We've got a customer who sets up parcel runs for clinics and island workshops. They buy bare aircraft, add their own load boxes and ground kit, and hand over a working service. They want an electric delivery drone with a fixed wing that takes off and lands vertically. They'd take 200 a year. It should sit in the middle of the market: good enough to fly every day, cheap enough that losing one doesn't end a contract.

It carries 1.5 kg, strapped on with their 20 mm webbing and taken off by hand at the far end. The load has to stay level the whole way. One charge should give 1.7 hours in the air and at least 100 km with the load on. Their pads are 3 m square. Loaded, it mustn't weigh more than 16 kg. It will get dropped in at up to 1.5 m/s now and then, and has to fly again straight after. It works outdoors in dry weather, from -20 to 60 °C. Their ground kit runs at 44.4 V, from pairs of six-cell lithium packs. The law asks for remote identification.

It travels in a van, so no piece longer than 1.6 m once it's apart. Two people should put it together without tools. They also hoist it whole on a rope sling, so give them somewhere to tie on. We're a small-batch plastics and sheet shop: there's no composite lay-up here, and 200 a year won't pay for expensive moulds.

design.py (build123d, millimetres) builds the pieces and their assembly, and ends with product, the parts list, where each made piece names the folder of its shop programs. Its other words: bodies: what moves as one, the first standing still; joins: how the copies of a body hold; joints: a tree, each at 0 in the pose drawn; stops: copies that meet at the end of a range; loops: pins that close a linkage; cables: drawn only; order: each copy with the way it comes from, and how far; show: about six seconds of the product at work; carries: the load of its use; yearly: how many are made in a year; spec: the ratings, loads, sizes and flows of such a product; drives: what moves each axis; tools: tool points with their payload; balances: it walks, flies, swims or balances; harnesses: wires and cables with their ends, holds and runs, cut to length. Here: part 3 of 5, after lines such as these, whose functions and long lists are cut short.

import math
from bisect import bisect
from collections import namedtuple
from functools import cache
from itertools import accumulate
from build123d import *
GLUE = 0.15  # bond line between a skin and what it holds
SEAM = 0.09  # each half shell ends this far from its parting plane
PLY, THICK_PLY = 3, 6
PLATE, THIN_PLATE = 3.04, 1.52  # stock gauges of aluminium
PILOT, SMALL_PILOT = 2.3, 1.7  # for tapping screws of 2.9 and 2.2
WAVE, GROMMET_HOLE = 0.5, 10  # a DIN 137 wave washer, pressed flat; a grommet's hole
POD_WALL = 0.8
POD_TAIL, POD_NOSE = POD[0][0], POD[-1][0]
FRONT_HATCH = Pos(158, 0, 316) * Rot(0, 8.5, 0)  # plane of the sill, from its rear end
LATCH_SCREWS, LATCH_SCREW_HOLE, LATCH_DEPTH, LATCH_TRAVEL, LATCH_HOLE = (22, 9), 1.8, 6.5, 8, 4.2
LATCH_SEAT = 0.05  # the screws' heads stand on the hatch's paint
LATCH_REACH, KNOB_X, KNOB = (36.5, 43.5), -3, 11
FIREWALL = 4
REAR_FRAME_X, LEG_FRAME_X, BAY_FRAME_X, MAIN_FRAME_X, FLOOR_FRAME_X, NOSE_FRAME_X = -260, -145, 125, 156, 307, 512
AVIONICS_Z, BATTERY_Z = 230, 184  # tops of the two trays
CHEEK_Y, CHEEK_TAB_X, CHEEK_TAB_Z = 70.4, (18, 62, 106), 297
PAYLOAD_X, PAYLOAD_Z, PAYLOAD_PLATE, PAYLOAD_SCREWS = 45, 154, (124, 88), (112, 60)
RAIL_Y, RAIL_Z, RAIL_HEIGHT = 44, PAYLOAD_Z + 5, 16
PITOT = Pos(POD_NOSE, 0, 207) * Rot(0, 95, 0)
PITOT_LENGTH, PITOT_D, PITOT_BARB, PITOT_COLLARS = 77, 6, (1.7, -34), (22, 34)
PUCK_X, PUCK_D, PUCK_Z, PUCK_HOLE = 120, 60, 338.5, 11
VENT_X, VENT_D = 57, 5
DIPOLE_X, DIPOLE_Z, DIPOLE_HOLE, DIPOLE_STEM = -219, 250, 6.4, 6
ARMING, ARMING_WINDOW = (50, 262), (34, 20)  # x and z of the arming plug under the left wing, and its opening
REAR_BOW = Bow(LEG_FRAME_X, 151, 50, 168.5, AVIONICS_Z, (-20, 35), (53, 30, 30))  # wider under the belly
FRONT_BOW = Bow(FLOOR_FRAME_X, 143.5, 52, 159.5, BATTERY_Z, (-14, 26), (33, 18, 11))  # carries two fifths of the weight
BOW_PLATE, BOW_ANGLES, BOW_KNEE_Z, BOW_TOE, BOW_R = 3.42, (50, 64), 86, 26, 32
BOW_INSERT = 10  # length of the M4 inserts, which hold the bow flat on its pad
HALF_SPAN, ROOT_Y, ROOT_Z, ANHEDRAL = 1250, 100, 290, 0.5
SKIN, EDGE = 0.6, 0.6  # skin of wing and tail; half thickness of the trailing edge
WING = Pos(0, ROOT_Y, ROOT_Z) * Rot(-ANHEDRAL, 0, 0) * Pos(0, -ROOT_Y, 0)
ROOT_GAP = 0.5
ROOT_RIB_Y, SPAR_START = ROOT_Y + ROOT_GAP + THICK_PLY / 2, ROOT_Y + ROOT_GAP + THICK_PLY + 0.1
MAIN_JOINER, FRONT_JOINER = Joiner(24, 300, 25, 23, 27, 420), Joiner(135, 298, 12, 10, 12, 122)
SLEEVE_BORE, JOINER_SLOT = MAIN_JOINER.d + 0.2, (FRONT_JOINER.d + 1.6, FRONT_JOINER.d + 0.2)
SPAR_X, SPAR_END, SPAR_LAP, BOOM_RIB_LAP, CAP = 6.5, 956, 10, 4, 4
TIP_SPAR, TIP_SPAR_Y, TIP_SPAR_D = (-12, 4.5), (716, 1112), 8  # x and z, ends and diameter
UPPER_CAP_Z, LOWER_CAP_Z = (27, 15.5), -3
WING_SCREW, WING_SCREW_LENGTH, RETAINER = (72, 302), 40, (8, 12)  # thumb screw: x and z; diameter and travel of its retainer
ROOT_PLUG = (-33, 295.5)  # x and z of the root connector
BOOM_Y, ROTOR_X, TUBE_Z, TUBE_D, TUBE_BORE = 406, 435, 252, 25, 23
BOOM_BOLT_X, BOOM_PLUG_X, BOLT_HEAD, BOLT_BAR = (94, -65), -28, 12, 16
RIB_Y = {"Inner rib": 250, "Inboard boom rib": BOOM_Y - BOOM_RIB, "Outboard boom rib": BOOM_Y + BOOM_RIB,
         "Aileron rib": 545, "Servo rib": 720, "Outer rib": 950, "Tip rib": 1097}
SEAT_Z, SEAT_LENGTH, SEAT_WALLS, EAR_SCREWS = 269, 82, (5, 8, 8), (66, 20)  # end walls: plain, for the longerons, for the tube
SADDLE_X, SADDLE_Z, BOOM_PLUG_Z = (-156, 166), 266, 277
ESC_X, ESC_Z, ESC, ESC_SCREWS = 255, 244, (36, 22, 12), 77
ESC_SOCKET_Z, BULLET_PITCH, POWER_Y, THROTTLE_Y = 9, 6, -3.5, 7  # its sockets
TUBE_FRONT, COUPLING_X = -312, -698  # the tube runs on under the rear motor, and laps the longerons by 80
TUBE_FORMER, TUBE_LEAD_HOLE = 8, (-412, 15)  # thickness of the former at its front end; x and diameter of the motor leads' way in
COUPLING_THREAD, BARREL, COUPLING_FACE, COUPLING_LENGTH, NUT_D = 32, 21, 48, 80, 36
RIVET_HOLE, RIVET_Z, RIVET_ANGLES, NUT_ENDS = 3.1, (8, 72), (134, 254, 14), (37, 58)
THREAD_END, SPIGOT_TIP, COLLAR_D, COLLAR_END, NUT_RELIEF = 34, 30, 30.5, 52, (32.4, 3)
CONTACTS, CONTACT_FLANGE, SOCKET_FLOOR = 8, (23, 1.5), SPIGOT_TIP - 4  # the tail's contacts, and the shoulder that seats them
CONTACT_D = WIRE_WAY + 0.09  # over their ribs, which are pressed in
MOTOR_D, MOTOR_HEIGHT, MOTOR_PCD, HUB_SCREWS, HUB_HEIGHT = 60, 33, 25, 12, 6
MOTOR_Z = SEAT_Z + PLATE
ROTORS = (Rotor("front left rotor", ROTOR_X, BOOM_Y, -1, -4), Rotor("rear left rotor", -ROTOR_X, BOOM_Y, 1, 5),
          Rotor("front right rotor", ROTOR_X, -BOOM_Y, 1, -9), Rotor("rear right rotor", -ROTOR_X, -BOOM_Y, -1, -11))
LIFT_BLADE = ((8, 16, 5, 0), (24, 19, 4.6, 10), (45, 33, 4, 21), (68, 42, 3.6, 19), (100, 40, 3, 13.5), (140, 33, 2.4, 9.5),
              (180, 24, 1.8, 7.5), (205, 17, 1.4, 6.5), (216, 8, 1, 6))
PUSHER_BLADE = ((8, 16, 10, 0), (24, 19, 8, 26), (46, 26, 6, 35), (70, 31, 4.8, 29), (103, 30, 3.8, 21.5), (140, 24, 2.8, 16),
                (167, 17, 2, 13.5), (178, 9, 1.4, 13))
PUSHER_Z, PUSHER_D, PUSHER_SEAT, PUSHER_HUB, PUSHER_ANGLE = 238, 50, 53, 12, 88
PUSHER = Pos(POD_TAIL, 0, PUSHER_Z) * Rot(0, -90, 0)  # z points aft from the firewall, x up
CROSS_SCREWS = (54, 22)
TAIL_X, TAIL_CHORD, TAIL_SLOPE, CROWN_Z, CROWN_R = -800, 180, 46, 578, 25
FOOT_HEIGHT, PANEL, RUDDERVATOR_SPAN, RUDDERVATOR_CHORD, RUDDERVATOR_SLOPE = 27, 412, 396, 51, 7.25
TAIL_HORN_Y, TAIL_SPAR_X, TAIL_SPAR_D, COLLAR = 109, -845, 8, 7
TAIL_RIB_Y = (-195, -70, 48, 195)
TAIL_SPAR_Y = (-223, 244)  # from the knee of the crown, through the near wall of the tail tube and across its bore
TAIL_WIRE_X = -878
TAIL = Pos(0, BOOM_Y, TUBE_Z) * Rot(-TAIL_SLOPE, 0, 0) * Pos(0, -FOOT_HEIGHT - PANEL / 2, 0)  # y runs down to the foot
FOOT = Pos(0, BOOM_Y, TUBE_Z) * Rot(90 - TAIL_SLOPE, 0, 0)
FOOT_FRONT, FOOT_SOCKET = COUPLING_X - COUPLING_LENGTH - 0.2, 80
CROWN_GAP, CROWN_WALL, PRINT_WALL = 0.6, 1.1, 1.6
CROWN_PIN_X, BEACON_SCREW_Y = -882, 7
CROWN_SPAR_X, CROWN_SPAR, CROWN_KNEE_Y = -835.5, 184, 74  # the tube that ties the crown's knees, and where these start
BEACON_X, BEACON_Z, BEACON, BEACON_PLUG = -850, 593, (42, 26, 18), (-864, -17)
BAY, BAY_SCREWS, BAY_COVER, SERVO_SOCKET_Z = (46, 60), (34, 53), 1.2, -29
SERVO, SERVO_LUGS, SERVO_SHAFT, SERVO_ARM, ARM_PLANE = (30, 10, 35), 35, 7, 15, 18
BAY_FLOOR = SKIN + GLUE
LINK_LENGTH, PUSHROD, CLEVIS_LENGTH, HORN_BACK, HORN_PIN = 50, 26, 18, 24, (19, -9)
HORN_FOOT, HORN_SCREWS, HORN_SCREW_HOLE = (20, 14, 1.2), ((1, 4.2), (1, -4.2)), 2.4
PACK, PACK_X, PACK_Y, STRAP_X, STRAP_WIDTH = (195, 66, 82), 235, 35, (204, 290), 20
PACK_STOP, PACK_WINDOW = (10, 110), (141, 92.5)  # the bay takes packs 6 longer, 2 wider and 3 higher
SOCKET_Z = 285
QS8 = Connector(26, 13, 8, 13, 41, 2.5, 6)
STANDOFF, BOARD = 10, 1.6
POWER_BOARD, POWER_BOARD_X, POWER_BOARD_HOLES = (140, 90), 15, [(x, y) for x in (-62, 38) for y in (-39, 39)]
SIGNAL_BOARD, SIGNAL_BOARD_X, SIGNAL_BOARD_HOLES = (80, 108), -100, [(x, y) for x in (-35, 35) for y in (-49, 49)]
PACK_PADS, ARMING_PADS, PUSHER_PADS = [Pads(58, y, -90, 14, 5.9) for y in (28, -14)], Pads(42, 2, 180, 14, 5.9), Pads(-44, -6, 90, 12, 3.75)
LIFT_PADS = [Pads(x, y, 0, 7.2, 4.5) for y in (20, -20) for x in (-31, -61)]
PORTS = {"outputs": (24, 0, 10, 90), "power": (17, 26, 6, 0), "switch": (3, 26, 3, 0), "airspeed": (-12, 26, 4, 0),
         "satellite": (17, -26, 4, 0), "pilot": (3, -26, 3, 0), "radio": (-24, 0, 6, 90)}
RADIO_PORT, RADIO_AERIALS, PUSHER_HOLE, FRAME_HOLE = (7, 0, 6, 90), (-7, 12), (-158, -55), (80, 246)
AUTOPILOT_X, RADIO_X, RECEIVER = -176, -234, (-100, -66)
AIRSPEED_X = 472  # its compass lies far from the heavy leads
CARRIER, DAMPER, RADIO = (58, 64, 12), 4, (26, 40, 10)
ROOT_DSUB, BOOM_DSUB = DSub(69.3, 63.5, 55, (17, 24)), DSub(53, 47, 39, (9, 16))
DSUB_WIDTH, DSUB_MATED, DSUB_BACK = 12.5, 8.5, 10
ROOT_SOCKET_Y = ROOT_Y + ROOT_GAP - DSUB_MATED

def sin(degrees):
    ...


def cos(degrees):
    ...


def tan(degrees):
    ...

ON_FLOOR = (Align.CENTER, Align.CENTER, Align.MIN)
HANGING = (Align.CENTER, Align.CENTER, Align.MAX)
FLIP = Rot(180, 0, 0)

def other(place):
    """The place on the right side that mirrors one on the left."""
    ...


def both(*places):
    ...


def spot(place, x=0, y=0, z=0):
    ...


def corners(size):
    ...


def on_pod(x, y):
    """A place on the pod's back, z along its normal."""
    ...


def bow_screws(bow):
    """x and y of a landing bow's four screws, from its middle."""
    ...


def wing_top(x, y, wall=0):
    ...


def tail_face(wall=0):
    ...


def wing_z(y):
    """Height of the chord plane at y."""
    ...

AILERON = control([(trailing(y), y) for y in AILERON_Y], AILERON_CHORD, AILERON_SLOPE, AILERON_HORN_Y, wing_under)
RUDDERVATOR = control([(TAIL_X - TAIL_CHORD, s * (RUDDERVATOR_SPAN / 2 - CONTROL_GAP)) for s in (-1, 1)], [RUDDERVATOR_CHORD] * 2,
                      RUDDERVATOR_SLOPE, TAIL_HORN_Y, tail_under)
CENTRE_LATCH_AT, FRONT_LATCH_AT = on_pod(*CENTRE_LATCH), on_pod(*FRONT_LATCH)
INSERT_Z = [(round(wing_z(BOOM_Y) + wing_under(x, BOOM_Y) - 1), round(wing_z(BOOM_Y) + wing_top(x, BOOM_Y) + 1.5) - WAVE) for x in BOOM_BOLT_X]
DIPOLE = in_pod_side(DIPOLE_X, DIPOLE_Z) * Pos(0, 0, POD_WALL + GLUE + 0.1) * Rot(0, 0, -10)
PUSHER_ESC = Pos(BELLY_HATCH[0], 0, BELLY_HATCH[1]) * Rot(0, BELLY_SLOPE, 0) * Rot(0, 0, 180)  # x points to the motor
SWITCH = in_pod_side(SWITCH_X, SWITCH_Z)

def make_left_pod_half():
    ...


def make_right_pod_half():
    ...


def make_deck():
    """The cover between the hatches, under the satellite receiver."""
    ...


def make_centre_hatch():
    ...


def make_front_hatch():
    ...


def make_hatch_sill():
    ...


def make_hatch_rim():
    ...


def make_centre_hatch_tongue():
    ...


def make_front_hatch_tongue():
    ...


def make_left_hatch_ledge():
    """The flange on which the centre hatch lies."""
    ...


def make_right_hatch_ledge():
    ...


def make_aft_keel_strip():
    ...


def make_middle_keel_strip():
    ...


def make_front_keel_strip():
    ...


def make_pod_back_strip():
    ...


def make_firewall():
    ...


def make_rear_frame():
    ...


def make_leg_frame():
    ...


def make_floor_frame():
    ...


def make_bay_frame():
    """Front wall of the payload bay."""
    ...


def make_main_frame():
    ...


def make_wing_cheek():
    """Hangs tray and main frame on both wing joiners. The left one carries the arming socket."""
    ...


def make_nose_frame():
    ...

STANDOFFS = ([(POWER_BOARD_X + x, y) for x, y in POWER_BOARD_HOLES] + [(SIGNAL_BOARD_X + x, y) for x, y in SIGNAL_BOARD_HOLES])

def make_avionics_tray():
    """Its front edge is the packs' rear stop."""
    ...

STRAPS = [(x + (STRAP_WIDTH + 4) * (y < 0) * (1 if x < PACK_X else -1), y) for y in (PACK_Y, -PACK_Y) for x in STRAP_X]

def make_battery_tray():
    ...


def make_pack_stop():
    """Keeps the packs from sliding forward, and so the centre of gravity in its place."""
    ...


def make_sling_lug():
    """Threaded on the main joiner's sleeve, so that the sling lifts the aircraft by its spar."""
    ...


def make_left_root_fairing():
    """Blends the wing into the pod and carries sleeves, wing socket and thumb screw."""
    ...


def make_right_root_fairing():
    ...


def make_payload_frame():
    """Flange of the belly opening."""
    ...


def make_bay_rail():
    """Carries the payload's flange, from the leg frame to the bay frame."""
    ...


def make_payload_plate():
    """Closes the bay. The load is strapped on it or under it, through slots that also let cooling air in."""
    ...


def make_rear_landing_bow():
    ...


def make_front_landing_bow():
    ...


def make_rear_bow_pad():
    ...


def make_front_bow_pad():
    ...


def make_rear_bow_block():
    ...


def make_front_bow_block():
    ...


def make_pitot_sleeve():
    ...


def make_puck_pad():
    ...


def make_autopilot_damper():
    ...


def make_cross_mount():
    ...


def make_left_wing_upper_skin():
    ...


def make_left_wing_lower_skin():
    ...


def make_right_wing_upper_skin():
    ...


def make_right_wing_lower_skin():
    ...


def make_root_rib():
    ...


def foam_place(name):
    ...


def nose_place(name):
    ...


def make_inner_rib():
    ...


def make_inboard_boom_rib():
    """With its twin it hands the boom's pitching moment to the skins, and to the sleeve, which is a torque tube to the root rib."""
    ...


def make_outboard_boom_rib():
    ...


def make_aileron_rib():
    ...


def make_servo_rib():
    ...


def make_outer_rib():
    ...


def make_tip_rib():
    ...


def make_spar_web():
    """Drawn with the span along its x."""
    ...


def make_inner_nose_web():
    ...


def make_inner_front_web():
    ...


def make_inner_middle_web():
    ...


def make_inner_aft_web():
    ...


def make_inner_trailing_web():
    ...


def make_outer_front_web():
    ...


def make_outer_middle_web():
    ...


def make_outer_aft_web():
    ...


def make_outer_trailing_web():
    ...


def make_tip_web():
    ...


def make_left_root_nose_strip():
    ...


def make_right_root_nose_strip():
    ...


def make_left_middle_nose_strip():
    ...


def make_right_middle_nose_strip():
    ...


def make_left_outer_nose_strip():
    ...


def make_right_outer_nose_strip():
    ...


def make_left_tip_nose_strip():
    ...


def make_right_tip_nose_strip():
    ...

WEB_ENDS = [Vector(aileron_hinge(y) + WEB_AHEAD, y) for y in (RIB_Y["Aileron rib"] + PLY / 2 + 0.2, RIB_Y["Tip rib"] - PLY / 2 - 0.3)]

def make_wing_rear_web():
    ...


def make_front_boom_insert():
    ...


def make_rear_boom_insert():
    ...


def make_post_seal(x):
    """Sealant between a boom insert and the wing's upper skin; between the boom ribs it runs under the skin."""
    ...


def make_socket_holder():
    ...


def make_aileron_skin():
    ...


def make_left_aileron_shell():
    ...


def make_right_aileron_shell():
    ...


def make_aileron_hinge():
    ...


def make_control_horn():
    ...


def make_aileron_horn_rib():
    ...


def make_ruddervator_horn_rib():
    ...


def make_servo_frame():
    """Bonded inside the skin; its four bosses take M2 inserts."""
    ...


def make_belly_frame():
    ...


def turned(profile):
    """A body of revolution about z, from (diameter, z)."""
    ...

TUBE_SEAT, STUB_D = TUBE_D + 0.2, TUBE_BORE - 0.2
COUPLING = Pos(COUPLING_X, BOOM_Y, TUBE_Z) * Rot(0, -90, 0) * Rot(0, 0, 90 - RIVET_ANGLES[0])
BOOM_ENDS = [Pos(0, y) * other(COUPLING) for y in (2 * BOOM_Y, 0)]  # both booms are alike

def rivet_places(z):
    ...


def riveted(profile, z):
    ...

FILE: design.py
def make_tail_foot():
    """Fairs a panel into its tube; z runs up the panel, into which its collar is bonded. The spar passes through its boss into the tube."""
    tail = TAIL_X - TAIL_CHORD
    with BuildPart() as foot:
        with BuildSketch():
            with BuildLine():
                Polyline((tail - 1, 1.2), (tail - 1, 0), (FOOT_FRONT, 0), (FOOT_FRONT, 14.2), (tail + 80, 14.2))
                Spline((tail + 80, 14.2), (tail + 34, 12), (tail + 12, 7), (tail - 1, 1.2), tangents=((-1, 0), (-1, -0.6)))
            make_face()
        revolve(axis=Axis.X)
        extrude(tail_face(), FOOT_HEIGHT - 2 * SEAM, dir=(0, 0, 1))
        extrude(tail_face(SKIN + GLUE), FOOT_HEIGHT + COLLAR, dir=(0, 0, 1))
        with BuildSketch():
            floor = FOOT_FRONT - FOOT_SOCKET
            Polygon((FOOT_FRONT, 0), (FOOT_FRONT, TUBE_SEAT / 2), (floor, TUBE_SEAT / 2), (floor - 1, 11.8), (floor - 4, 13), (tail + 70, 13),
                    (tail + 34, 10.7), (tail + 14, 6), (tail + 8, 0), align=None)
        revolve(axis=Axis.X, mode=Mode.SUBTRACT)
        with BuildSketch():
            add(tail_face(PRINT_WALL))
            with Locations((TAIL_SPAR_X, 0)):
                Rectangle(TAIL_SPAR_D + 4, 30, mode=Mode.SUBTRACT)
                Circle(TAIL_SPAR_D / 2 + 0.1)
        extrude(amount=2 * FOOT_HEIGHT, dir=(0, 0, 1), mode=Mode.SUBTRACT)
    return foot.part


def crown_body(wall, start, past=0):
    """The tail's section, led from y = start along the crown, round the bend and past the panel's upper end."""
    corner, lead = BOOM_Y - (CROWN_Z - TUBE_Z) / tan(TAIL_SLOPE), CROWN_R * tan(TAIL_SLOPE / 2)
    bend = Axis((0, corner - lead, CROWN_Z - CROWN_R), (-1, 0, 0))
    section = Pos(0, corner - lead, CROWN_Z) * (Plane.XZ * tail_face(wall))
    rest = (CROWN_Z - TUBE_Z) / sin(TAIL_SLOPE) - lead - FOOT_HEIGHT - PANEL
    with BuildPart() as body:
        extrude(section, corner - lead - start, dir=(0, -1, 0))
        revolve(section, bend, TAIL_SLOPE)
        extrude(section.rotate(bend, TAIL_SLOPE), rest + past, dir=Plane(TAIL).y_dir)
    return body.part


@cache
def make_left_tail_crown():
    with BuildPart() as room:
        add(crown_body(PRINT_WALL, PRINT_WALL, 2 * COLLAR))
        add(crown_body(CROWN_WALL, 14, -2.5))
        with Locations(*[(x, 0, CROWN_Z) for x in (CROWN_PIN_X, BEACON_X)]):
            Box(8, 24, 40, mode=Mode.SUBTRACT)  # solid round dowel and screw
        with BuildSketch(Plane.YZ.offset((TAIL_SPAR_X + CROWN_SPAR_X) / 2)):  # a solid knee with sockets for both spars
            ends = [spot(TAIL, 0, COLLAR - PANEL / 2 - 1, z) for z in (-14, 24)]
            Polygon((CROWN_KNEE_Y, CROWN_Z + 24), (CROWN_KNEE_Y, CROWN_Z - 14), *[(p.Y, p.Z) for p in ends], align=None)
        extrude(amount=(CROWN_SPAR_X - TAIL_SPAR_X + TAIL_SPAR_D) / 2 + PRINT_WALL, both=True, mode=Mode.SUBTRACT)
    with BuildPart() as crown:
        add(crown_body(0, CROWN_GAP / 2, -2 * SEAM))
        extrude(TAIL * Pos(0, -PANEL / 2 - 1) * (Plane.XZ * tail_face(SKIN + GLUE)), COLLAR + 1, dir=Plane(TAIL).y_dir)
        box = crown.part.bounding_box()
        split(bisect_by=Plane.XZ.offset(0.4 - box.max.Y))  # the collar's lead-in
        split(bisect_by=Plane.XY.offset(box.min.Z + 0.4))
        add(room.part, mode=Mode.SUBTRACT)
        with Locations(Pos(CROWN_PIN_X, 0, CROWN_Z) * Rot(90, 0, 0)):
            Cylinder(2.05, 21, mode=Mode.SUBTRACT)
        for place, length in ((Pos(CROWN_SPAR_X, 0, CROWN_Z), CROWN_SPAR), (TAIL * Pos(TAIL_SPAR_X, 0), -2 * TAIL_SPAR_Y[0])):
            with Locations(place * Rot(90, 0, 0)):
                Cylinder(TAIL_SPAR_D / 2 + 0.1, length + 1, mode=Mode.SUBTRACT)
        with Locations((BEACON_X, BEACON_SCREW_Y, BEACON_Z)):
            Cylinder(PILOT / 2, 14, align=HANGING, mode=Mode.SUBTRACT)
    return crown.part


def make_right_tail_crown():
    with BuildPart() as crown:
        mirror(make_left_tail_crown(), about=Plane.XZ)
        with Locations((*BEACON_PLUG, CROWN_Z)):
            Cylinder(2.5, 20, align=ON_FLOOR, mode=Mode.SUBTRACT)
    return crown.part


def make_beacon_base():
    """Carries the beacon, astride the crown's seam."""
    with BuildPart() as base:
        with BuildSketch(Plane((BEACON_X, 0, BEACON_Z))):
            RectangleRounded(BEACON[0] + 2, BEACON[1], 3)
        extrude(amount=-8)
        extrude(Pos(0, 0, CROWN_Z) * (Plane.XZ * tail_face(-0.03)), 20, both=True, mode=Mode.SUBTRACT)
        with Locations((BEACON_X, BEACON_SCREW_Y, BEACON_Z), (BEACON_X, -BEACON_SCREW_Y, BEACON_Z)):
            CounterBoreHole(1.6, 3.1, 2.5)
    return base.part


# ======================================================================================================================
# Boards, bare
# ======================================================================================================================
def bare_board(size, holes):
    with BuildPart() as board:
        with BuildSketch():
            RectangleRounded(*size, 3)
            with Locations(*holes):
                Circle(1.6, mode=Mode.SUBTRACT)
        extrude(amount=BOARD)
    return board.part


def make_power_board():
    with BuildPart() as board:
        add(bare_board(POWER_BOARD, POWER_BOARD_HOLES))
        for x, y, angle, pitch, drill in (*PACK_PADS, ARMING_PADS, *LIFT_PADS, PUSHER_PADS):
            with Locations((x, y), (x + pitch * cos(angle), y + pitch * sin(angle))):
                Hole(drill / 2)
    return board.part


def make_signal_board():
    return bare_board(SIGNAL_BOARD, SIGNAL_BOARD_HOLES)


# ======================================================================================================================
# Bought parts
# ======================================================================================================================
def ring(d, bore, start, end):
    return [(bore, start), (d, start), (d, end), (bore, end)]


def make_tube(d, bore, length):
    return turned(ring(d, bore, -length / 2, length / 2))


def make_boom_tube():
    x, d = TUBE_LEAD_HOLE
    with BuildPart() as tube:
        add(riveted(ring(TUBE_D, TUBE_BORE, COUPLING_X - TUBE_FRONT, BARREL), RIVET_Z[0]))
        with Locations(BOOM_ENDS[0].inverse() * Pos(x, BOOM_Y, TUBE_Z)):
            Cylinder(d / 2, TUBE_D, align=ON_FLOOR, mode=Mode.SUBTRACT)
    return tube.part


def make_tail_tube():
    with BuildPart() as tube:
        add(riveted(ring(TUBE_D, TUBE_BORE, COLLAR_END, COUPLING_LENGTH + FOOT_SOCKET), RIVET_Z[1]))
        with Locations(COUPLING.inverse() * FOOT * Pos(TAIL_SPAR_X, 0)):
            Cylinder(TAIL_SPAR_D / 2 + 0.1, 2 * TUBE_D, mode=Mode.SUBTRACT)
    return tube.part


def make_spar_cap():
    with BuildPart() as cap:
        Box(CAP, SPAR_END - SPAR_START - 1, CAP)
    return cap.part


def stator(d, base, stack, shaft):
    """Base, bearing tower and twelve wound teeth of an outrunner; stack is the laminations' lower and upper z."""
    with BuildPart() as part:
        add(turned([(shaft + 0.1, 0), (d - 2, 0), (d, 1), (d, base), (d - 10, base), (d - 10, 3), (32, 3), (32, 7), (20, 7), (20, stack[1]), (shaft + 0.1, stack[1])]))
        with BuildSketch(Plane.XY.offset(stack[0])):
            Circle(d / 2 - 4)
            with PolarLocations(d / 2, 12):
                Rectangle(d - 26, 1.6, mode=Mode.SUBTRACT)
            Circle(9, mode=Mode.SUBTRACT)
        extrude(amount=stack[1] - stack[0])
        with PolarLocations(MOTOR_PCD / 2, 4, 45):
            Cylinder(1.5, 6.5, align=ON_FLOOR, mode=Mode.SUBTRACT)
    return part.part


def make_lift_motor_stator():
    return stator(MOTOR_D, 5, (9, 23), 6)


def make_lift_motor_bell():
    d, top = MOTOR_D, MOTOR_HEIGHT
    with BuildPart() as bell:
        add(turned([(0, 0.5), (6, 0.5), (6, 26), (20, 26), (20, 28), (d - 4, 26), (d - 4, 23.5), (d, 23.5), (d, 25.5), (d - 1, 26), (d, 26.5), (d, 27.5),
                    (d - 3, 29), (23, 31), (22, top), (4, top), (4, top + 7), (0, top + 7)]))
        with Locations((HUB_SCREWS / 2, 0, top), (-HUB_SCREWS / 2, 0, top)):
            Cylinder(1.5, 6, align=HANGING, mode=Mode.SUBTRACT)
    return bell.part


def make_lift_motor_magnet_ring():
    with BuildPart() as part:
        add(turned(ring(MOTOR_D, MOTOR_D - 3.4, 5.6, 23.5)))
        with Locations((0, 0, 16)):
            with PolarLocations(MOTOR_D / 2 - 2.6, 14):
                Box(2, 9, 14)
    return part.part


def make_pusher_motor_stator():
    return stator(PUSHER_D, 7, (11, 37), 6)


def make_pusher_motor_bell():
    d, seat = PUSHER_D, PUSHER_SEAT
    with BuildPart() as bell:
        add(turned([(0, 0.5), (6, 0.5), (6, 40), (d - 7.2, 38.5), (d - 7.2, 7.8), (d, 7.8), (d, 14), (d - 1, 14.5), (d, 15), (d, 32), (d - 1, 32.5), (d, 33),
                    (d, 38), (d - 8, 43), (28, 44), (28, 47), (22, 48), (22, seat), (6, seat), (6, seat + 33), (5, seat + 33.5), (0, seat + 33.5)]))
        with Locations((0, 0, 42)):
            with PolarLocations(17.5, 6):
                Cylinder(3, 9, mode=Mode.SUBTRACT)
    return bell.part


def propeller(blade, hand, hub, bore):
    """Two twisted blades along x on a hub (diameter, height); hand 1 pushes air to -z when it turns anticlockwise about z."""
    sections = []
    for radius, chord, thick, angle in blade:
        camber = 0.04 * chord * (angle > 0)
        points = [Vector(hand * chord / 2 * cos(a), thick / 2 * sin(a) * (1 + 0.35 * cos(a)) + camber * (sin(a) ** 2 - 0.5)) for a in range(0, 361, 30)]
        outline = [Edge.make_spline(half, parameters=list(range(7))) for half in (points[:7], points[6:])]
        sections.append(Pos(radius, 0, hub[1] / 2 + min(radius - blade[0][0], 40) / 20) * Rot(hand * angle, 0, 0) * (Plane.YZ * Wire(outline)))
    with BuildPart() as part:
        Cylinder(hub[0] / 2, hub[1], align=ON_FLOOR, rotation=(0, 0, 90))
        with PolarLocations(0, 2):
            add(Solid.make_loft(sections))
        Hole(bore / 2)
    return part.part


def make_lift_propeller(hand):
    with BuildPart() as part:
        add(propeller(LIFT_BLADE, hand, (24, HUB_HEIGHT), 4.1))
        with GridLocations(HUB_SCREWS, 0, 2, 1):
            Hole(1.6)
    return part.part


def make_pusher_propeller():
    return propeller(PUSHER_BLADE, 1, (25, PUSHER_HUB), 6.1)


def make_propeller_washer():
    return turned([(6.2, 0), (27, 0), (27, 2), (14, 6), (6.2, 6)])


def make_nut(d, flats, height, locking=0):
    """ISO 4032, or ISO 10511 with the overall height as locking."""
    with BuildPart() as nut:
        with BuildSketch():
            RegularPolygon(flats / 2, 6, major_radius=False)
        extrude(amount=height)
        if locking:
            Cylinder(0.45 * flats, locking, align=ON_FLOOR)
        Hole(d / 2)
    return nut.part


def make_speed_controller():
    """Bullet sockets for the phases at +x; at -x those for the supply, and a JST GH socket for the throttle."""
    end = ESC[0] / 2
    bullets = [(end, k * BULLET_PITCH) for k in (-1, 0, 1)] + [(-end, POWER_Y + k * BULLET_PITCH / 2) for k in (-1, 1)]
    with BuildPart() as part:
        Box(*ESC, align=ON_FLOOR)
        fillet(part.edges().filter_by(Axis.X).group_by(Axis.Z)[-1], 1)
        with Locations(*[Pos(x, y, ESC_SOCKET_Z) * Rot(0, 90, 0) for x, y in bullets]):
            Cylinder(2, 16, mode=Mode.SUBTRACT)
        with Locations((-end, THROTTLE_Y, ESC_SOCKET_Z)):
            Box(6.4, 4.1, 4.5, mode=Mode.SUBTRACT)
    return part.part


def make_servo_case():
    with BuildPart() as case:
        with Locations((-SERVO_SHAFT, 0, 0)):
            Box(*SERVO, align=HANGING)
        with BuildSketch(Plane.XZ):
            with Locations((-SERVO_SHAFT, -SERVO[2] / 2)):
                SlotOverall(SERVO_LUGS + 5.4, 7)
                with GridLocations(SERVO_LUGS, 0, 2, 1):
                    Circle(1.2, mode=Mode.SUBTRACT)
        extrude(amount=0.6, both=True)
        Cylinder(2.6, 8.4, mode=Mode.SUBTRACT)
        with Locations((SERVO[0] / 2 - SERVO_SHAFT, 0, SERVO_SOCKET_Z)):
            Box(9.4, 4.8, 8.1, mode=Mode.SUBTRACT)  # JST PH socket
    return case.part


def make_servo_arm():
    """Output shaft with its splined arm."""
    with BuildPart() as arm:
        add(turned([(0, -4), (5, -4), (5, 1), (7.4, 1), (7.4, 6), (4.4, 6), (4, 7.4), (0, 7.4)]))
        with BuildSketch(Plane.XY.offset(3.9)):
            with Locations((SERVO_ARM / 2, 0)):
                SlotCenterToCenter(SERVO_ARM, 5)
            with Locations((SERVO_ARM, 0)):
                Circle(1.05, mode=Mode.SUBTRACT)
        extrude(amount=2.2)
    return arm.part


def make_clevis():
    with BuildPart() as clevis:
        with BuildSketch(Plane.XZ):
            with Locations((-2.6, 0)):
                RectangleRounded(CLEVIS_LENGTH + 2.6, 5, 1.2, align=(Align.MIN, Align.CENTER))
            Circle(1, mode=Mode.SUBTRACT)
        extrude(amount=3, both=True)
        Box(18, 2.6, 6, mode=Mode.SUBTRACT)
        with Locations(Pos(CLEVIS_LENGTH, 0) * Rot(0, 90, 0)):
            Cylinder(1, 20, mode=Mode.SUBTRACT)
    return clevis.part


def make_dsub(shell, plug):
    """Flange on z = 0 to 1, solder cups below it, the mating side above: a shroud on the plug, a nose on the socket."""
    with BuildPart() as part:
        with BuildSketch():
            SlotOverall(shell.flange, DSUB_WIDTH)
            with GridLocations(shell.holes, 0, 2, 1):
                Circle(1.55, mode=Mode.SUBTRACT)
        extrude(amount=1)
        with BuildSketch():
            RectangleRounded(shell.body, 10.7, 3)
        extrude(amount=-5)
        with BuildSketch():
            with Locations(*[(s * x, 0) for x in shell.power for s in (1, -1)]):
                Circle(2.7)
            Rectangle(2 * shell.power[0] - 8, 4)
        extrude(amount=-DSUB_BACK)
        with BuildSketch(Plane.XY.offset(1)):
            if plug:
                RectangleRounded(shell.body + 0.8, 9.2, 3)
                RectangleRounded(shell.body - 0.2, 8.2, 2.5, mode=Mode.SUBTRACT)
            else:
                RectangleRounded(shell.body - 0.6, 7.8, 2.4)
        extrude(amount=6)
    return part.part


def make_panel_socket(kind):
    """Flange on z = 0, mouth above it."""
    with BuildPart() as socket:
        with BuildSketch():
            SlotOverall(kind.screws + 8, kind.height + 4)
            with GridLocations(kind.screws, 0, 2, 1):
                Circle(1.6, mode=Mode.SUBTRACT)
        extrude(amount=kind.flange)
        with Locations((0, 0, kind.mouth)):
            Box(kind.width + 2.4, kind.height + 2.4, 16, align=HANGING)
            Box(kind.width, kind.height, 10.2, align=HANGING, mode=Mode.SUBTRACT)
            with GridLocations(kind.pitch, 0, 2, 1):
                Cylinder(kind.pin / 2, 16, align=HANGING)
    return socket.part


def make_power_plug(kind):
    with BuildPart() as plug:
        Box(kind.width, kind.height, 10, align=HANGING)
        with GridLocations(kind.pitch, 0, 2, 1):
            Hole(kind.pin / 2)
        Box(kind.width + 2.4, kind.height + 2.4, 14, align=ON_FLOOR)
    return plug.part


def make_arming_plug():
    """Its sheath reaches the pod's skin, and its loop takes a finger."""
    with BuildPart() as plug:
        add(make_power_plug(QS8))
        Box(QS8.width + 2.4, QS8.height + 2.4, 24, align=ON_FLOOR)
        with BuildLine(Plane.XZ) as loop:
            Line((10, 24), (10, 34))
            ThreePointArc((10, 34), (0, 44), (-10, 34))
            Line((-10, 34), (-10, 24))
        with BuildSketch(Plane((10, 0, 24))):
            Circle(3.8)
        sweep(path=loop.line)
    return plug.part


def make_case(length, width, height, radius=2):
    with BuildPart() as case:
        with BuildSketch():
            RectangleRounded(length, width, radius)
        extrude(amount=height)
        chamfer(case.edges().group_by(Axis.Z)[-1], 0.6)
    return case.part


def make_battery():
    with BuildPart() as pack:
        Box(*PACK, align=ON_FLOOR)
        fillet(pack.edges().filter_by(Axis.X), 4)
        with BuildSketch(Plane((PACK[0] / 2, 0, PACK[2] - 20))):  # its lifting loop
            RectangleRounded(36, 46, 10)
            RectangleRounded(33, 43, 8.5, mode=Mode.SUBTRACT)
        extrude(amount=15)
    return pack.part


def make_battery_strap():
    with BuildPart() as strap:
        with BuildSketch(Plane.YZ):
            for grow, mode in ((1, Mode.ADD), (0, Mode.SUBTRACT)):
                y, low, high = PACK[1] / 2 + grow, -PLY - grow, PACK[2] + grow
                with BuildLine():
                    FilletPolyline((-y, low), (-y, high), (y, high), (y, low), radius=4 + grow)
                    Line((y, low), (-y, low))
                make_face(mode=mode)
        extrude(amount=STRAP_WIDTH / 2, both=True)
    return strap.part


def ported_case(length, width, height, ports):
    """A case with JST GH sockets in its top."""
    with BuildPart() as case:
        add(make_case(length, width, height, 4))
        for x, y, pins, angle in ports:
            with Locations(Pos(x, y, height) * Rot(0, 0, angle)):
                Box(1.25 * pins + 1.6, 4.5, 3.2, align=HANGING, mode=Mode.SUBTRACT)
    return case.part


def make_autopilot():
    """Carrier with its sockets, and the sensor cube on top."""
    with BuildPart() as autopilot:
        add(ported_case(*CARRIER, PORTS.values()))
        add(make_case(36, 36, 32))
    return autopilot.part


def make_command_radio():
    x, y = RADIO_AERIALS
    with BuildPart() as radio:
        add(ported_case(*RADIO, [RADIO_PORT]))
        with Locations((x, y, RADIO[2]), (x, -y, RADIO[2])):
            Cylinder(1, 2)  # U.FL sockets
    return radio.part


def make_tail_socket():
    """Three concentric contact rings on a flange, which mate at any angle."""
    d, thick = CONTACT_FLANGE
    with BuildPart() as insert:
        with Locations((0, 0, SOCKET_FLOOR)):
            Cylinder(CONTACT_D / 2, CONTACTS, align=HANGING)
            Cylinder(d / 2, thick, align=ON_FLOOR)
        chamfer(insert.edges().sort_by(Axis.Z)[0], 0.6)
        for groove in (3, 10, 17):
            add(turned(ring(groove + 1, groove, SOCKET_FLOOR + thick - 0.3, SPIGOT_TIP)), mode=Mode.SUBTRACT)
    return insert.part


def make_tail_plug():
    """A spring pin for each ring, drawn pressed in by half its stroke."""
    d, thick = CONTACT_FLANGE
    with BuildPart() as insert:
        with Locations((0, 0, SPIGOT_TIP)):
            Cylinder(CONTACT_D / 2, CONTACTS, align=ON_FLOOR)
            Cylinder(d / 2, thick, align=HANGING)
            with Locations((0, 0), (3.5, 0), (-7, 0)):
                Cylinder(0.9, SPIGOT_TIP - SOCKET_FLOOR - thick, align=HANGING)
        chamfer(insert.edges().sort_by(Axis.Z)[-1], 0.6)
    return insert.part


def make_safety_switch():
    with BuildPart() as switch:
        add(make_case(20, 14, 8))
        Cylinder(4, 13, align=ON_FLOOR)
    return switch.part


def make_airspeed_sensor():
    with BuildPart() as sensor:
        add(make_case(26, 20, 14))
        with Locations(*[Pos(13, y, 9) * Rot(0, 90, 0) for y in (-4, 4)]):
            Cylinder(1.2, 8)
    return sensor.part


def make_satellite_receiver():
    with BuildPart() as puck:
        add(turned([(0, 0), (PUCK_D - 3, 0), (PUCK_D, 2), (PUCK_D, 9), (PUCK_D - 4, 13), (PUCK_D - 16, 14.5), (0, 15)]))
        with Locations((0, 0, 11.5)):
            with PolarLocations(PUCK_D / 2, 10):
                Box(4, 2, 4, mode=Mode.SUBTRACT)
    return puck.part


def make_beacon():
    with BuildPart() as beacon:
        with BuildSketch():
            RectangleRounded(BEACON[0], BEACON[1], 6)
        extrude(amount=BEACON[2])
        fillet(beacon.edges().group_by(Axis.Z)[-1], 4.5)
        with Locations(Pos(BEACON_PLUG[0] - BEACON_X, -BEACON[1] / 2, 8) * Rot(90, 0, 0)):
            Cylinder(2, 12, mode=Mode.SUBTRACT)
    return beacon.part


def make_beacon_plug():
    with BuildPart() as plug:
        add(make_case(8, 8, 13, 1.5))
        with Locations(Pos(0, 0, 7) * Rot(-90, 0, 0)):
            Cylinder(2, 9.5, align=ON_FLOOR)
    return plug.part


def make_pitot_tube():
    with BuildPart() as probe:
        add(turned([(0, -28), (PITOT_D, -28), (PITOT_D, PITOT_LENGTH - 4), (4.6, PITOT_LENGTH - 1.2), (2.4, PITOT_LENGTH),
                    (1.5, PITOT_LENGTH), (1.5, -26), (0, -26)]))
        with Locations(*[(0, 0, z) for z in PITOT_COLLARS]):
            add(make_tube(PITOT_D + 1, PITOT_D - 0.4, 3))
        y, z = PITOT_BARB
        for side, end in ((1, -24), (-1, 41)):  # ram and static passage
            with Locations((0, side * y, z)):
                Cylinder(1.1, 7, align=ON_FLOOR)
                Cylinder(0.5, end - z, align=ON_FLOOR, mode=Mode.SUBTRACT)
        with Locations(Pos(0, y / 2, -25) * Rot(90, 0, 0), Pos(0, -PITOT_D / 2 + 0.5, 40) * Rot(90, 0, 0)):
            Cylinder(0.4, y, mode=Mode.SUBTRACT)
    return probe.part


def make_dipole():
    """915 MHz wire dipole on a threaded stem; z points out of the pod."""
    with BuildPart() as aerial:
        Cylinder(3, DIPOLE_STEM, align=HANGING)
        Cylinder(4.5, 3, align=ON_FLOOR)
        with Locations((0, 0, 6)):
            Box(7, 20, 7)
        with Locations(*[Pos(0, 7 * end, 6) * Rot(-58 * end, 0, 0) for end in (1, -1)]):
            Cylinder(0.7, 74, align=ON_FLOOR)
    return aerial.part


def make_latch_body():
    """Spring hatch latch; z = 0 is the outside of the hatch."""
    with BuildPart() as body:
        with Locations((0, 0, -POD_WALL - 0.4)):
            Box(27, 13, 7.5, align=HANGING)
        with Locations(Pos(-6, 0, -LATCH_DEPTH) * Rot(0, 90, 0)):
            Cylinder(1.55, 36, mode=Mode.SUBTRACT)
        with BuildSketch():
            with Locations((KNOB_X + LATCH_TRAVEL / 2, 0)):
                SlotCenterToCenter(LATCH_TRAVEL, 2.1)
            with Locations(*corners(LATCH_SCREWS)):
                Circle(0.8)
        extrude(amount=-LATCH_DEPTH, mode=Mode.SUBTRACT)
    return body.part


def make_latch_bolt(reach):
    with BuildPart() as bolt:
        with Locations(Pos(2, 0, -LATCH_DEPTH) * Rot(0, -90, 0)):
            Cylinder(1.5, reach + 2, align=ON_FLOOR)
        chamfer(bolt.edges().sort_by(Axis.X)[0], 0.8)
        with Locations((KNOB_X, 0, -LATCH_DEPTH)):
            Hole(1)
    return bolt.part


def make_latch_knob():
    return turned([(0, -LATCH_DEPTH - 1), (2, -LATCH_DEPTH - 1), (2, KNOB - 0.4), (1.2, KNOB), (0, KNOB)])


@cache
def make_button_screw(d, length):
    """ISO 7380."""
    head, high = 1.9 * d, 0.55 * d
    with BuildPart() as screw:
        add(turned([(0, -length), (0.77 * d, -length), (d, 0.12 * d - length), (d, 0), (head, 0), (head, 0.15 * high),
                    (0.9 * head, 0.4 * high), (0.45 * head, high), (0, high)]))
        with BuildSketch(Plane.XY.offset(high)):
            RegularPolygon((d + 1) / 4, 6, major_radius=False)
        extrude(amount=-0.7 * high, mode=Mode.SUBTRACT)
    return screw.part


@cache
def make_pan_screw(d, length, tapping=True):
    """Cross-recessed pan head: a tapping screw, or ISO 7045."""
    head, high, point = (1.9 * d, 0.83 * d, 0.8) if tapping else (2 * d, 0.8 * d, 0.15)
    with BuildPart() as screw:
        add(turned([(0, -length), ((1 - point) * d, -length), (d, point * d - length), (d, 0), (head, 0), (head, 0.58 * high), (0.65 * head, high), (0, high)]))
        with BuildSketch(Plane.XY.offset(high)):
            Rectangle(d, d / 4)
            Rectangle(d / 4, d)
        extrude(amount=-0.55 * high, mode=Mode.SUBTRACT)
    return screw.part


def make_insert(d, length):
    return turned(ring(d + 1, d, -length, 0))


def make_pushrod():
    return turned(ring(2, 0, -PUSHROD, 0))


def make_thumb_screw():
    return turned([(0, -WING_SCREW_LENGTH), (3.2, -WING_SCREW_LENGTH), (4, 0.5 - WING_SCREW_LENGTH), (4, 0), (16, 0), (16, 3.5), (0, 3.5)])


def make_blind_nut(ply, d=4):
    # The prongs that bite into the plywood are left off
    return turned([(d, 0.2 - ply), (d + 1.4, 0.2 - ply), (d + 1.4, 0), (d + 6, 0), (d + 6, 1), (d, 1)])


def make_wave_washer(d):
    return turned(ring(d + 5, d + 0.3, 0, WAVE))


def make_nut_ring():
    """O-ring in the coupling nut's relief, squeezed a fifth on the collar: its drag keeps the nut from shaking loose."""
    with BuildPart() as part:
        Torus(15.6, 0.6)
    return part.part


def make_grommet():
    d, half = GROMMET_HOLE, PLY / 2
    return turned([(6.4, -half - 1.5), (d + 3, -half - 1.5), (d + 3, -half), (d, -half), (d, half), (d + 3, half), (d + 3, half + 1.5), (6.4, half + 1.5)])


def make_dowel(d, length):
    return turned([(0, 0), (0.8 * d, 0), (d, 0.1 * d), (d, length - 0.1 * d), (0.8 * d, length), (0, length)])


def make_blind_rivet():
    return turned([(1.6, -4.6), (3, -4.6), (4.2, -3.8), (4.2, -2.75), (3, -2.65), (3, 0), (6, 0), (5, 0.7), (1.6, 1)])


def make_standoff():
    with BuildPart() as post:
        with BuildSketch():
            RegularPolygon(2.75, 6, major_radius=False)
            Circle(1.5, mode=Mode.SUBTRACT)
        extrude(amount=STANDOFF)
    return post.part


# ======================================================================================================================
# Assembly
# ======================================================================================================================
def frame_at(x):
    return Plane.YZ.offset(x).location


def rib_at(y):
    return both(Pos(0, y, wing_z(y)))


def copies(piece, places, *within):
    """A copy of the piece at each place; with within, at each of those spots of each place."""
    return [place * inner * piece for place in places for inner in within or [Pos()]]


def grid(size, z=0, turn=Rot()):
    return [Pos(x, y, z) * turn for x, y in corners(size)]


def row(pitch, z=0, turn=Rot()):
    return [Pos(x, 0, z) * turn for x in (pitch / 2, -pitch / 2)]


ALONG_Y, QUARTER = Rot(-90, 0, 0), Rot(0, 0, 90)
BOOMS = both(Pos(0, BOOM_Y, 0))
SEATS = [Pos(r.x, r.y, SEAT_Z) for r in ROTORS]
BELLS = [Pos(r.x, r.y, MOTOR_Z) * Rot(0, 0, r.angle) for r in ROTORS]
ESCS = both(Pos(ESC_X, BOOM_Y, ESC_Z), Pos(-ESC_X, BOOM_Y, ESC_Z) * Rot(0, 0, 180))  # x points to the motor
COVERS = [*ESCS, PUSHER_ESC]
PUSHER_BELL = PUSHER * Pos(0, 0, PLATE) * Rot(0, 0, PUSHER_ANGLE)
CONTROLS = ((WING, AILERON), (TAIL, RUDDERVATOR))
BAYS, SERVOS, ARMS, HORNS, LINKS, HINGES = (both(*[panel * getattr(surface, part) for panel, surface in CONTROLS])
                                            for part in ("bay", "servo", "arm", "horn", "link", "hinge"))
ROOT_SOCKETS = both(Pos(ROOT_PLUG[0], ROOT_SOCKET_Y, ROOT_PLUG[1]) * ALONG_Y)
BOOM_PLUGS = both(Pos(BOOM_PLUG_X, BOOM_Y, BOOM_PLUG_Z))
ROOT_PLUGS, BOOM_SOCKETS = ([place * Pos(0, 0, DSUB_MATED) * FLIP for place in mates] for mates in (ROOT_SOCKETS, BOOM_PLUGS))
BOLT_HEADS = [Pos(x, BOOM_Y, high + WAVE) for x, (_, high) in zip(BOOM_BOLT_X, INSERT_Z)]
INSERT_FEET = [Pos(x, BOOM_Y, low) for x, (low, _) in zip(BOOM_BOLT_X, INSERT_Z)]

PANEL_SOCKETS = [*[frame_at(MAIN_FRAME_X - PLY / 2 - QS8.flange) * Pos(y, SOCKET_Z) for y in (PACK_Y, -PACK_Y)],
                 Pos(ARMING[0], CHEEK_Y - PLY / 2 - QS8.flange, ARMING[1]) * ALONG_Y]  # all flanged on the power board's side, so that they come out with it
THUMB_SEATS = both(Pos(WING_SCREW[0], CHEEK_Y - PLY / 2, WING_SCREW[1]) * ALONG_Y * FLIP)
GROMMETS = [Pos(*PUSHER_HOLE, AVIONICS_Z - PLY / 2), frame_at(MAIN_FRAME_X) * Pos(FRAME_HOLE)]
LATCHES = [CENTRE_LATCH_AT, *both(FRONT_LATCH_AT)]
RIVETS = [[end * place for end in ends for place in rivet_places(z)] for ends, z in zip((BOOM_ENDS, both(COUPLING)), RIVET_Z)]
BEACON_FUSE = other(TAIL * Pos(TAIL_WIRE_X - 30, TAIL_RIB_Y[1] + PLY / 2) * ALONG_Y)
PAYLOAD = Pos(PAYLOAD_X, 0, PAYLOAD_Z) * FLIP
CAP_MIDDLE = Pos(SPAR_X - PLY / 2 - CAP / 2 - 0.05, (SPAR_START + SPAR_END) / 2)
CAP_SLOPE = math.degrees(math.atan2(UPPER_CAP_Z[1] - UPPER_CAP_Z[0], SPAR_END - SPAR_START))
CAPS = both(WING * CAP_MIDDLE * Pos(0, 0, sum(UPPER_CAP_Z) / 2) * Rot(CAP_SLOPE, 0, 0), WING * CAP_MIDDLE * Pos(0, 0, LOWER_CAP_Z))
TIP_SPARS = both(WING * Pos(TIP_SPAR[0], sum(TIP_SPAR_Y) / 2, TIP_SPAR[1]) * ALONG_Y)
SLEEVE_LENGTH, TAIL_SPAR = MAIN_JOINER.reach - ROOT_Y - ROOT_GAP, TAIL_SPAR_Y[1] - TAIL_SPAR_Y[0]
POST_SEALS = [both(Pos(x, BOOM_Y, wing_z(BOOM_Y) + wing_top(x, BOOM_Y))) for x in BOOM_BOLT_X]
MAIN_AXIS, FRONT_AXIS = (Pos(j.x, 0, j.z) * ALONG_Y for j in (MAIN_JOINER, FRONT_JOINER))


def make_sleeve(length):
    return make_tube(MAIN_JOINER.sleeve, SLEEVE_BORE, length)


def make_joiner(joiner):
    return make_tube(joiner.d, joiner.bore, 2 * joiner.reach - 1.5)


def make_main_sleeve_cap():
    """Closes a wing's sleeve, and keeps the joiner in the middle."""
    with BuildPart() as cap:
        Cylinder(MAIN_JOINER.sleeve / 2, PLY, align=ON_FLOOR)
    return cap.part


if __name__ == "__main__":
    assembly = Compound(children=[
        Pos() * make_left_pod_half(),  # Left pod half-1
        Pos() * make_right_pod_half(),  # Right pod half-1
        Pos() * make_deck(),  # Deck-1
        Pos() * make_centre_hatch(),  # Centre hatch-1
        FRONT_HATCH * make_front_hatch(),  # Front hatch-1
        FRONT_HATCH * make_hatch_sill(),  # Hatch sill-1
        FRONT_HATCH * make_hatch_rim(),  # Hatch rim-1
        Pos() * make_centre_hatch_tongue(),  # Centre hatch tongue-1
        Pos() * make_front_hatch_tongue(),  # Front hatch tongue-1
        Pos() * make_left_hatch_ledge(),  # Left hatch ledge-1
        Pos() * make_right_hatch_ledge(),  # Right hatch ledge-1
        Pos() * make_aft_keel_strip(),  # Aft keel strip-1
        Pos() * make_middle_keel_strip(),  # Middle keel strip-1
        Pos() * make_front_keel_strip(),  # Front keel strip-1
        Pos() * make_pod_back_strip(),  # Pod back strip-1
        on_pod(VENT_X, 0) * Pos(0, 0, -POD_WALL - 0.3) * make_tube(2 * VENT_D, 0, 0.3),  # Vent membrane-1
        *copies(make_latch_body(), LATCHES),  # Latch body
        LATCHES[0] * make_latch_bolt(LATCH_REACH[0]),  # Centre latch bolt-1
        *copies(make_latch_bolt(LATCH_REACH[1]), LATCHES[1:]),  # Front latch bolt
        *copies(make_latch_knob(), LATCHES, Pos(KNOB_X, 0)),  # Latch knob
        *copies(make_pan_screw(1.6, 5, False), LATCHES, *grid(LATCH_SCREWS, LATCH_SEAT)),  # Latch screw
        frame_at(POD_TAIL + FIREWALL / 2) * make_firewall(),  # Firewall-1
        frame_at(REAR_FRAME_X) * make_rear_frame(),  # Rear frame-1
        frame_at(LEG_FRAME_X) * make_leg_frame(),  # Leg frame-1
        frame_at(BAY_FRAME_X) * make_bay_frame(),  # Bay frame-1
        frame_at(MAIN_FRAME_X) * make_main_frame(),  # Main frame-1
        frame_at(FLOOR_FRAME_X) * make_floor_frame(),  # Floor frame-1
        frame_at(NOSE_FRAME_X) * make_nose_frame(),  # Nose frame-1
        Pos(0, 0, AVIONICS_Z - PLY) * make_avionics_tray(),  # Avionics tray-1
        Pos(0, 0, BATTERY_Z - PLY) * make_battery_tray(),  # Battery tray-1
        *copies(make_wing_cheek(), both(Pos(0, CHEEK_Y, 0))),  # Wing cheek
        Pos(PACK_X + (PACK[0] + PACK_STOP[0]) / 2 + 1, 0, BATTERY_Z) * make_pack_stop(),  # Pack stop-1
        *copies(make_grommet(), GROMMETS),  # Grommet
        Pos() * make_left_root_fairing(),  # Left root fairing-1
        Pos() * make_right_root_fairing(),  # Right root fairing-1
        *copies(make_sling_lug(), both(Pos(MAIN_JOINER.x, ROOT_Y - PLATE / 2, MAIN_JOINER.z))),  # Sling lug
        MAIN_AXIS * make_sleeve(2 * (ROOT_Y + ROOT_GAP)),  # Pod main sleeve-1
        MAIN_AXIS * make_joiner(MAIN_JOINER),  # Main joiner-1
        FRONT_AXIS * make_joiner(FRONT_JOINER),  # Front joiner-1
        *copies(make_wave_washer(4), THUMB_SEATS),  # Thumb screw washer
        *copies(make_thumb_screw(), THUMB_SEATS, Pos(0, 0, WAVE)),  # Wing thumb screw
        *copies(make_tube(RETAINER[0], 4, 0.8), both(Pos(WING_SCREW[0], ROOT_Y - 1, WING_SCREW[1]) * ALONG_Y)),  # Thumb screw retainer
        *copies(make_bay_rail(), both(Pos(0, RAIL_Y, 0))),  # Bay rail
        Pos() * make_payload_frame(),  # Payload frame-1
        PAYLOAD * make_payload_plate(),  # Payload plate-1
        *copies(make_insert(3, 4), [PAYLOAD], *grid(PAYLOAD_SCREWS)),  # Payload insert
        *copies(make_button_screw(3, 6), [PAYLOAD], *grid(PAYLOAD_SCREWS, THIN_PLATE)),  # Payload screw
        Pos(REAR_BOW.x, 0, 0) * make_rear_landing_bow(),  # Rear landing bow-1
        Pos(FRONT_BOW.x, 0, 0) * make_front_landing_bow(),  # Front landing bow-1
        Pos() * make_rear_bow_pad(),  # Rear bow pad-1
        Pos() * make_front_bow_pad(),  # Front bow pad-1
        Pos() * make_rear_bow_block(),  # Rear bow block-1
        Pos() * make_front_bow_block(),  # Front bow block-1
        *copies(make_insert(4, BOW_INSERT), [Pos(b.x + x, y, b.block) for b in (REAR_BOW, FRONT_BOW) for x, y in bow_screws(b)]),  # Bow insert
        *copies(make_button_screw(4, 20), [Pos(b.x + x, y, b.top - BOW_PLATE) * FLIP for b in (REAR_BOW, FRONT_BOW) for x, y in bow_screws(b)]),  # Bow screw

        PITOT * make_pitot_sleeve(),  # Pitot sleeve-1
        PITOT * make_pitot_tube(),  # Pitot tube-1
        Pos(PUCK_X, 0, PUCK_Z - 1) * make_puck_pad(),  # Puck pad-1
        Pos(PUCK_X, 0, PUCK_Z) * make_satellite_receiver(),  # Satellite receiver-1
        *copies(make_dipole(), both(DIPOLE)),  # Dipole
        *copies(make_nut(6, 10, 3.2), both(DIPOLE), Pos(0, 0, -POD_WALL - 0.03) * FLIP),  # Dipole nut
        Pos(AUTOPILOT_X, 0, AVIONICS_Z) * make_autopilot_damper(),  # Autopilot damper-1
        Pos(AUTOPILOT_X, 0, AVIONICS_Z + DAMPER) * make_autopilot(),  # Autopilot-1
        Pos(RADIO_X, 0, AVIONICS_Z) * make_command_radio(),  # Command radio-1
        Pos(*RECEIVER, AVIONICS_Z) * make_case(30, 16, 8),  # Pilot receiver-1
        SWITCH * Pos(0, 0, -8) * make_safety_switch(),  # Safety switch-1
        Pos(AIRSPEED_X, 0, BATTERY_Z) * make_airspeed_sensor(),  # Airspeed sensor-1
        Pos(POWER_BOARD_X, 0, AVIONICS_Z + STANDOFF) * make_power_board(),  # Power board-1
        Pos(SIGNAL_BOARD_X, 0, AVIONICS_Z + STANDOFF) * make_signal_board(),  # Signal board-1
        *copies(make_standoff(), [Pos(x, y, AVIONICS_Z) for x, y in STANDOFFS]),  # Standoff
        *copies(make_button_screw(3, 8), [Pos(x, y, AVIONICS_Z - PLY) * FLIP for x, y in STANDOFFS]),  # Standoff screw
        *copies(make_button_screw(3, 6), [Pos(x, y, AVIONICS_Z + STANDOFF + BOARD) for x, y in STANDOFFS]),  # Board screw
        *copies(make_panel_socket(QS8), PANEL_SOCKETS[:2]),  # Pack socket
        *copies(make_power_plug(QS8), PANEL_SOCKETS[:2], Pos(0, 0, QS8.mouth)),  # Pack plug
        PANEL_SOCKETS[2] * make_panel_socket(QS8),  # Arming socket-1
        PANEL_SOCKETS[2] * Pos(0, 0, QS8.mouth) * make_arming_plug(),  # Arming plug-1
        *copies(make_button_screw(3, 10), PANEL_SOCKETS, *row(QS8.screws, 0, FLIP)),  # Socket screw
        *copies(make_nut(3, 5.5, 2.4, 4), PANEL_SOCKETS, *row(QS8.screws, QS8.flange + PLY)),  # Socket nut
        *copies(make_battery(), both(Pos(PACK_X, PACK_Y, BATTERY_Z))),  # Battery
        *copies(make_battery_strap(), [Pos(x, y, BATTERY_Z) for x, y in STRAPS]),  # Pack strap
        *copies(make_dsub(ROOT_DSUB, False), ROOT_SOCKETS),  # Root socket
        *copies(make_pan_screw(2.9, 9.5), ROOT_SOCKETS, *row(ROOT_DSUB.holes, 1)),  # Root socket screw

        PUSHER * make_cross_mount(),  # Cross mount-1
        *copies(make_blind_nut(FIREWALL), [PUSHER], *grid(CROSS_SCREWS, -FIREWALL, FLIP)),  # Firewall nut
        *copies(make_button_screw(4, 8), [PUSHER], *grid(CROSS_SCREWS, PLATE)),  # Mount screw, thread lock
        *copies(make_button_screw(3, 8), [PUSHER * FLIP], *PolarLocations(MOTOR_PCD / 2, 4, 45)),  # Pusher screw, thread lock
        PUSHER * Pos(0, 0, PLATE) * make_pusher_motor_stator(),  # Pusher motor stator-1
        PUSHER_BELL * make_pusher_motor_bell(),  # Pusher motor bell-1
        PUSHER_BELL * Pos(0, 0, PUSHER_SEAT + PUSHER_HUB) * FLIP * make_pusher_propeller(),  # Pusher propeller-1
        PUSHER_BELL * Pos(0, 0, PUSHER_SEAT + PUSHER_HUB) * make_propeller_washer(),  # Pusher washer-1
        PUSHER_BELL * Pos(0, 0, PUSHER_SEAT + PUSHER_HUB + 6) * make_nut(6, 10, 5.2, 7),  # Pusher nut-1
        PUSHER_ESC * make_belly_frame(),  # Belly frame-1
        PUSHER_ESC * make_speed_controller(),  # Pusher controller-1

        WING * make_left_wing_upper_skin(),  # Left wing upper skin-1
        WING * make_left_wing_lower_skin(),  # Left wing lower skin-1
        other(WING) * make_right_wing_upper_skin(),  # Right wing upper skin-1
        other(WING) * make_right_wing_lower_skin(),  # Right wing lower skin-1
        *copies(make_root_rib(), rib_at(ROOT_RIB_Y)),  # Root rib
        *copies(make_inner_rib(), rib_at(RIB_Y["Inner rib"])),  # Inner rib
        *copies(make_inboard_boom_rib(), rib_at(RIB_Y["Inboard boom rib"])),  # Inboard boom rib
        *copies(make_outboard_boom_rib(), rib_at(RIB_Y["Outboard boom rib"])),  # Outboard boom rib
        *copies(make_aileron_rib(), rib_at(RIB_Y["Aileron rib"])),  # Aileron rib
        *copies(make_servo_rib(), rib_at(RIB_Y["Servo rib"])),  # Servo rib
        *copies(make_outer_rib(), rib_at(RIB_Y["Outer rib"])),  # Outer rib
        *copies(make_tip_rib(), rib_at(RIB_Y["Tip rib"])),  # Tip rib
        *copies(make_spar_web(), both(WING * Pos(SPAR_X, 0) * QUARTER)),  # Spar web
        *copies(make_spar_cap(), CAPS),  # Spar cap
        *copies(make_tube(TIP_SPAR_D, TIP_SPAR_D - 2, TIP_SPAR_Y[1] - TIP_SPAR_Y[0]), TIP_SPARS),  # Tip spar
        *copies(make_wing_rear_web(), both(WING * Plane(WEB_ENDS[0], WEB_ENDS[1] - WEB_ENDS[0]).location)),  # Wing rear web
        *copies(make_inner_nose_web(), both(WING * foam_place("Inner nose web"))),  # Inner nose web
        *copies(make_inner_front_web(), both(WING * foam_place("Inner front web"))),  # Inner front web
        *copies(make_inner_middle_web(), both(WING * foam_place("Inner middle web"))),  # Inner middle web
        *copies(make_inner_aft_web(), both(WING * foam_place("Inner aft web"))),  # Inner aft web
        *copies(make_inner_trailing_web(), both(WING * foam_place("Inner trailing web"))),  # Inner trailing web
        *copies(make_outer_front_web(), both(WING * foam_place("Outer front web"))),  # Outer front web
        *copies(make_outer_middle_web(), both(WING * foam_place("Outer middle web"))),  # Outer middle web
        *copies(make_outer_aft_web(), both(WING * foam_place("Outer aft web"))),  # Outer aft web
        *copies(make_outer_trailing_web(), both(WING * foam_place("Outer trailing web"))),  # Outer trailing web
        *copies(make_tip_web(), both(WING * foam_place("Tip web"))),  # Tip web
        WING * nose_place("root") * make_left_root_nose_strip(),  # Left root nose strip-1
        other(WING * nose_place("root")) * make_right_root_nose_strip(),  # Right root nose strip-1
        WING * nose_place("middle") * make_left_middle_nose_strip(),  # Left middle nose strip-1
        other(WING * nose_place("middle")) * make_right_middle_nose_strip(),  # Right middle nose strip-1
        WING * nose_place("outer") * make_left_outer_nose_strip(),  # Left outer nose strip-1
        other(WING * nose_place("outer")) * make_right_outer_nose_strip(),  # Right outer nose strip-1
        WING * nose_place("tip") * make_left_tip_nose_strip(),  # Left tip nose strip-1
        other(WING * nose_place("tip")) * make_right_tip_nose_strip(),  # Right tip nose strip-1
        *copies(make_sleeve(SLEEVE_LENGTH), both(MAIN_AXIS * Pos(0, 0, MAIN_JOINER.reach - SLEEVE_LENGTH / 2))),  # Wing main sleeve
        *copies(make_main_sleeve_cap(), both(MAIN_AXIS * Pos(0, 0, MAIN_JOINER.reach))),  # Main sleeve cap
        *copies(make_blind_nut(THICK_PLY), both(Pos(WING_SCREW[0], ROOT_RIB_Y + THICK_PLY / 2, WING_SCREW[1]) * ALONG_Y)),  # Root nut
        *copies(make_dsub(ROOT_DSUB, True), ROOT_PLUGS),  # Root plug
        *copies(make_button_screw(3, 12), ROOT_PLUGS, *row(ROOT_DSUB.holes, 1)),  # Root plug screw
        *copies(make_nut(3, 5.5, 2.4, 4), ROOT_PLUGS, *row(ROOT_DSUB.holes, -THICK_PLY, FLIP)),  # Root plug nut
        *copies(make_front_boom_insert(), both(INSERT_FEET[0])),  # Front boom insert
        *copies(make_rear_boom_insert(), both(INSERT_FEET[1])),  # Rear boom insert
        *copies(make_post_seal(BOOM_BOLT_X[0]), POST_SEALS[0]),  # Front post seal
        *copies(make_post_seal(BOOM_BOLT_X[1]), POST_SEALS[1]),  # Rear post seal
        *copies(make_socket_holder(), BOOM_SOCKETS, FLIP),  # Socket holder
        *copies(make_dsub(BOOM_DSUB, False), BOOM_SOCKETS),  # Boom socket
        *copies(make_pan_screw(2.9, 6.5), BOOM_SOCKETS, *row(BOOM_DSUB.holes, 1)),  # Boom socket screw
        *copies(make_aileron_skin(), both(WING * AILERON.place * Pos(0, 0, -SKIN / 2) * ALONG_Y)),  # Aileron skin
        WING * AILERON.place * make_left_aileron_shell(),  # Left aileron shell-1
        other(WING * AILERON.place) * make_right_aileron_shell(),  # Right aileron shell-1
        *copies(make_aileron_hinge(), HINGES[::2]),  # Aileron hinge

        *copies(make_control_horn(), HORNS),  # Control horn
        *copies(make_aileron_horn_rib(), HORNS[::2]),  # Aileron horn rib
        *copies(make_ruddervator_horn_rib(), HORNS[1::2]),  # Ruddervator horn rib
        *copies(make_pan_screw(2.2, 6.5), HORNS, *[Pos(*at, -2 * SEAM - HORN_FOOT[2]) * FLIP for at in HORN_SCREWS]),  # Horn screw
        *copies(make_servo_frame(), BAYS, Pos(0, 0, BAY_FLOOR)),  # Servo frame
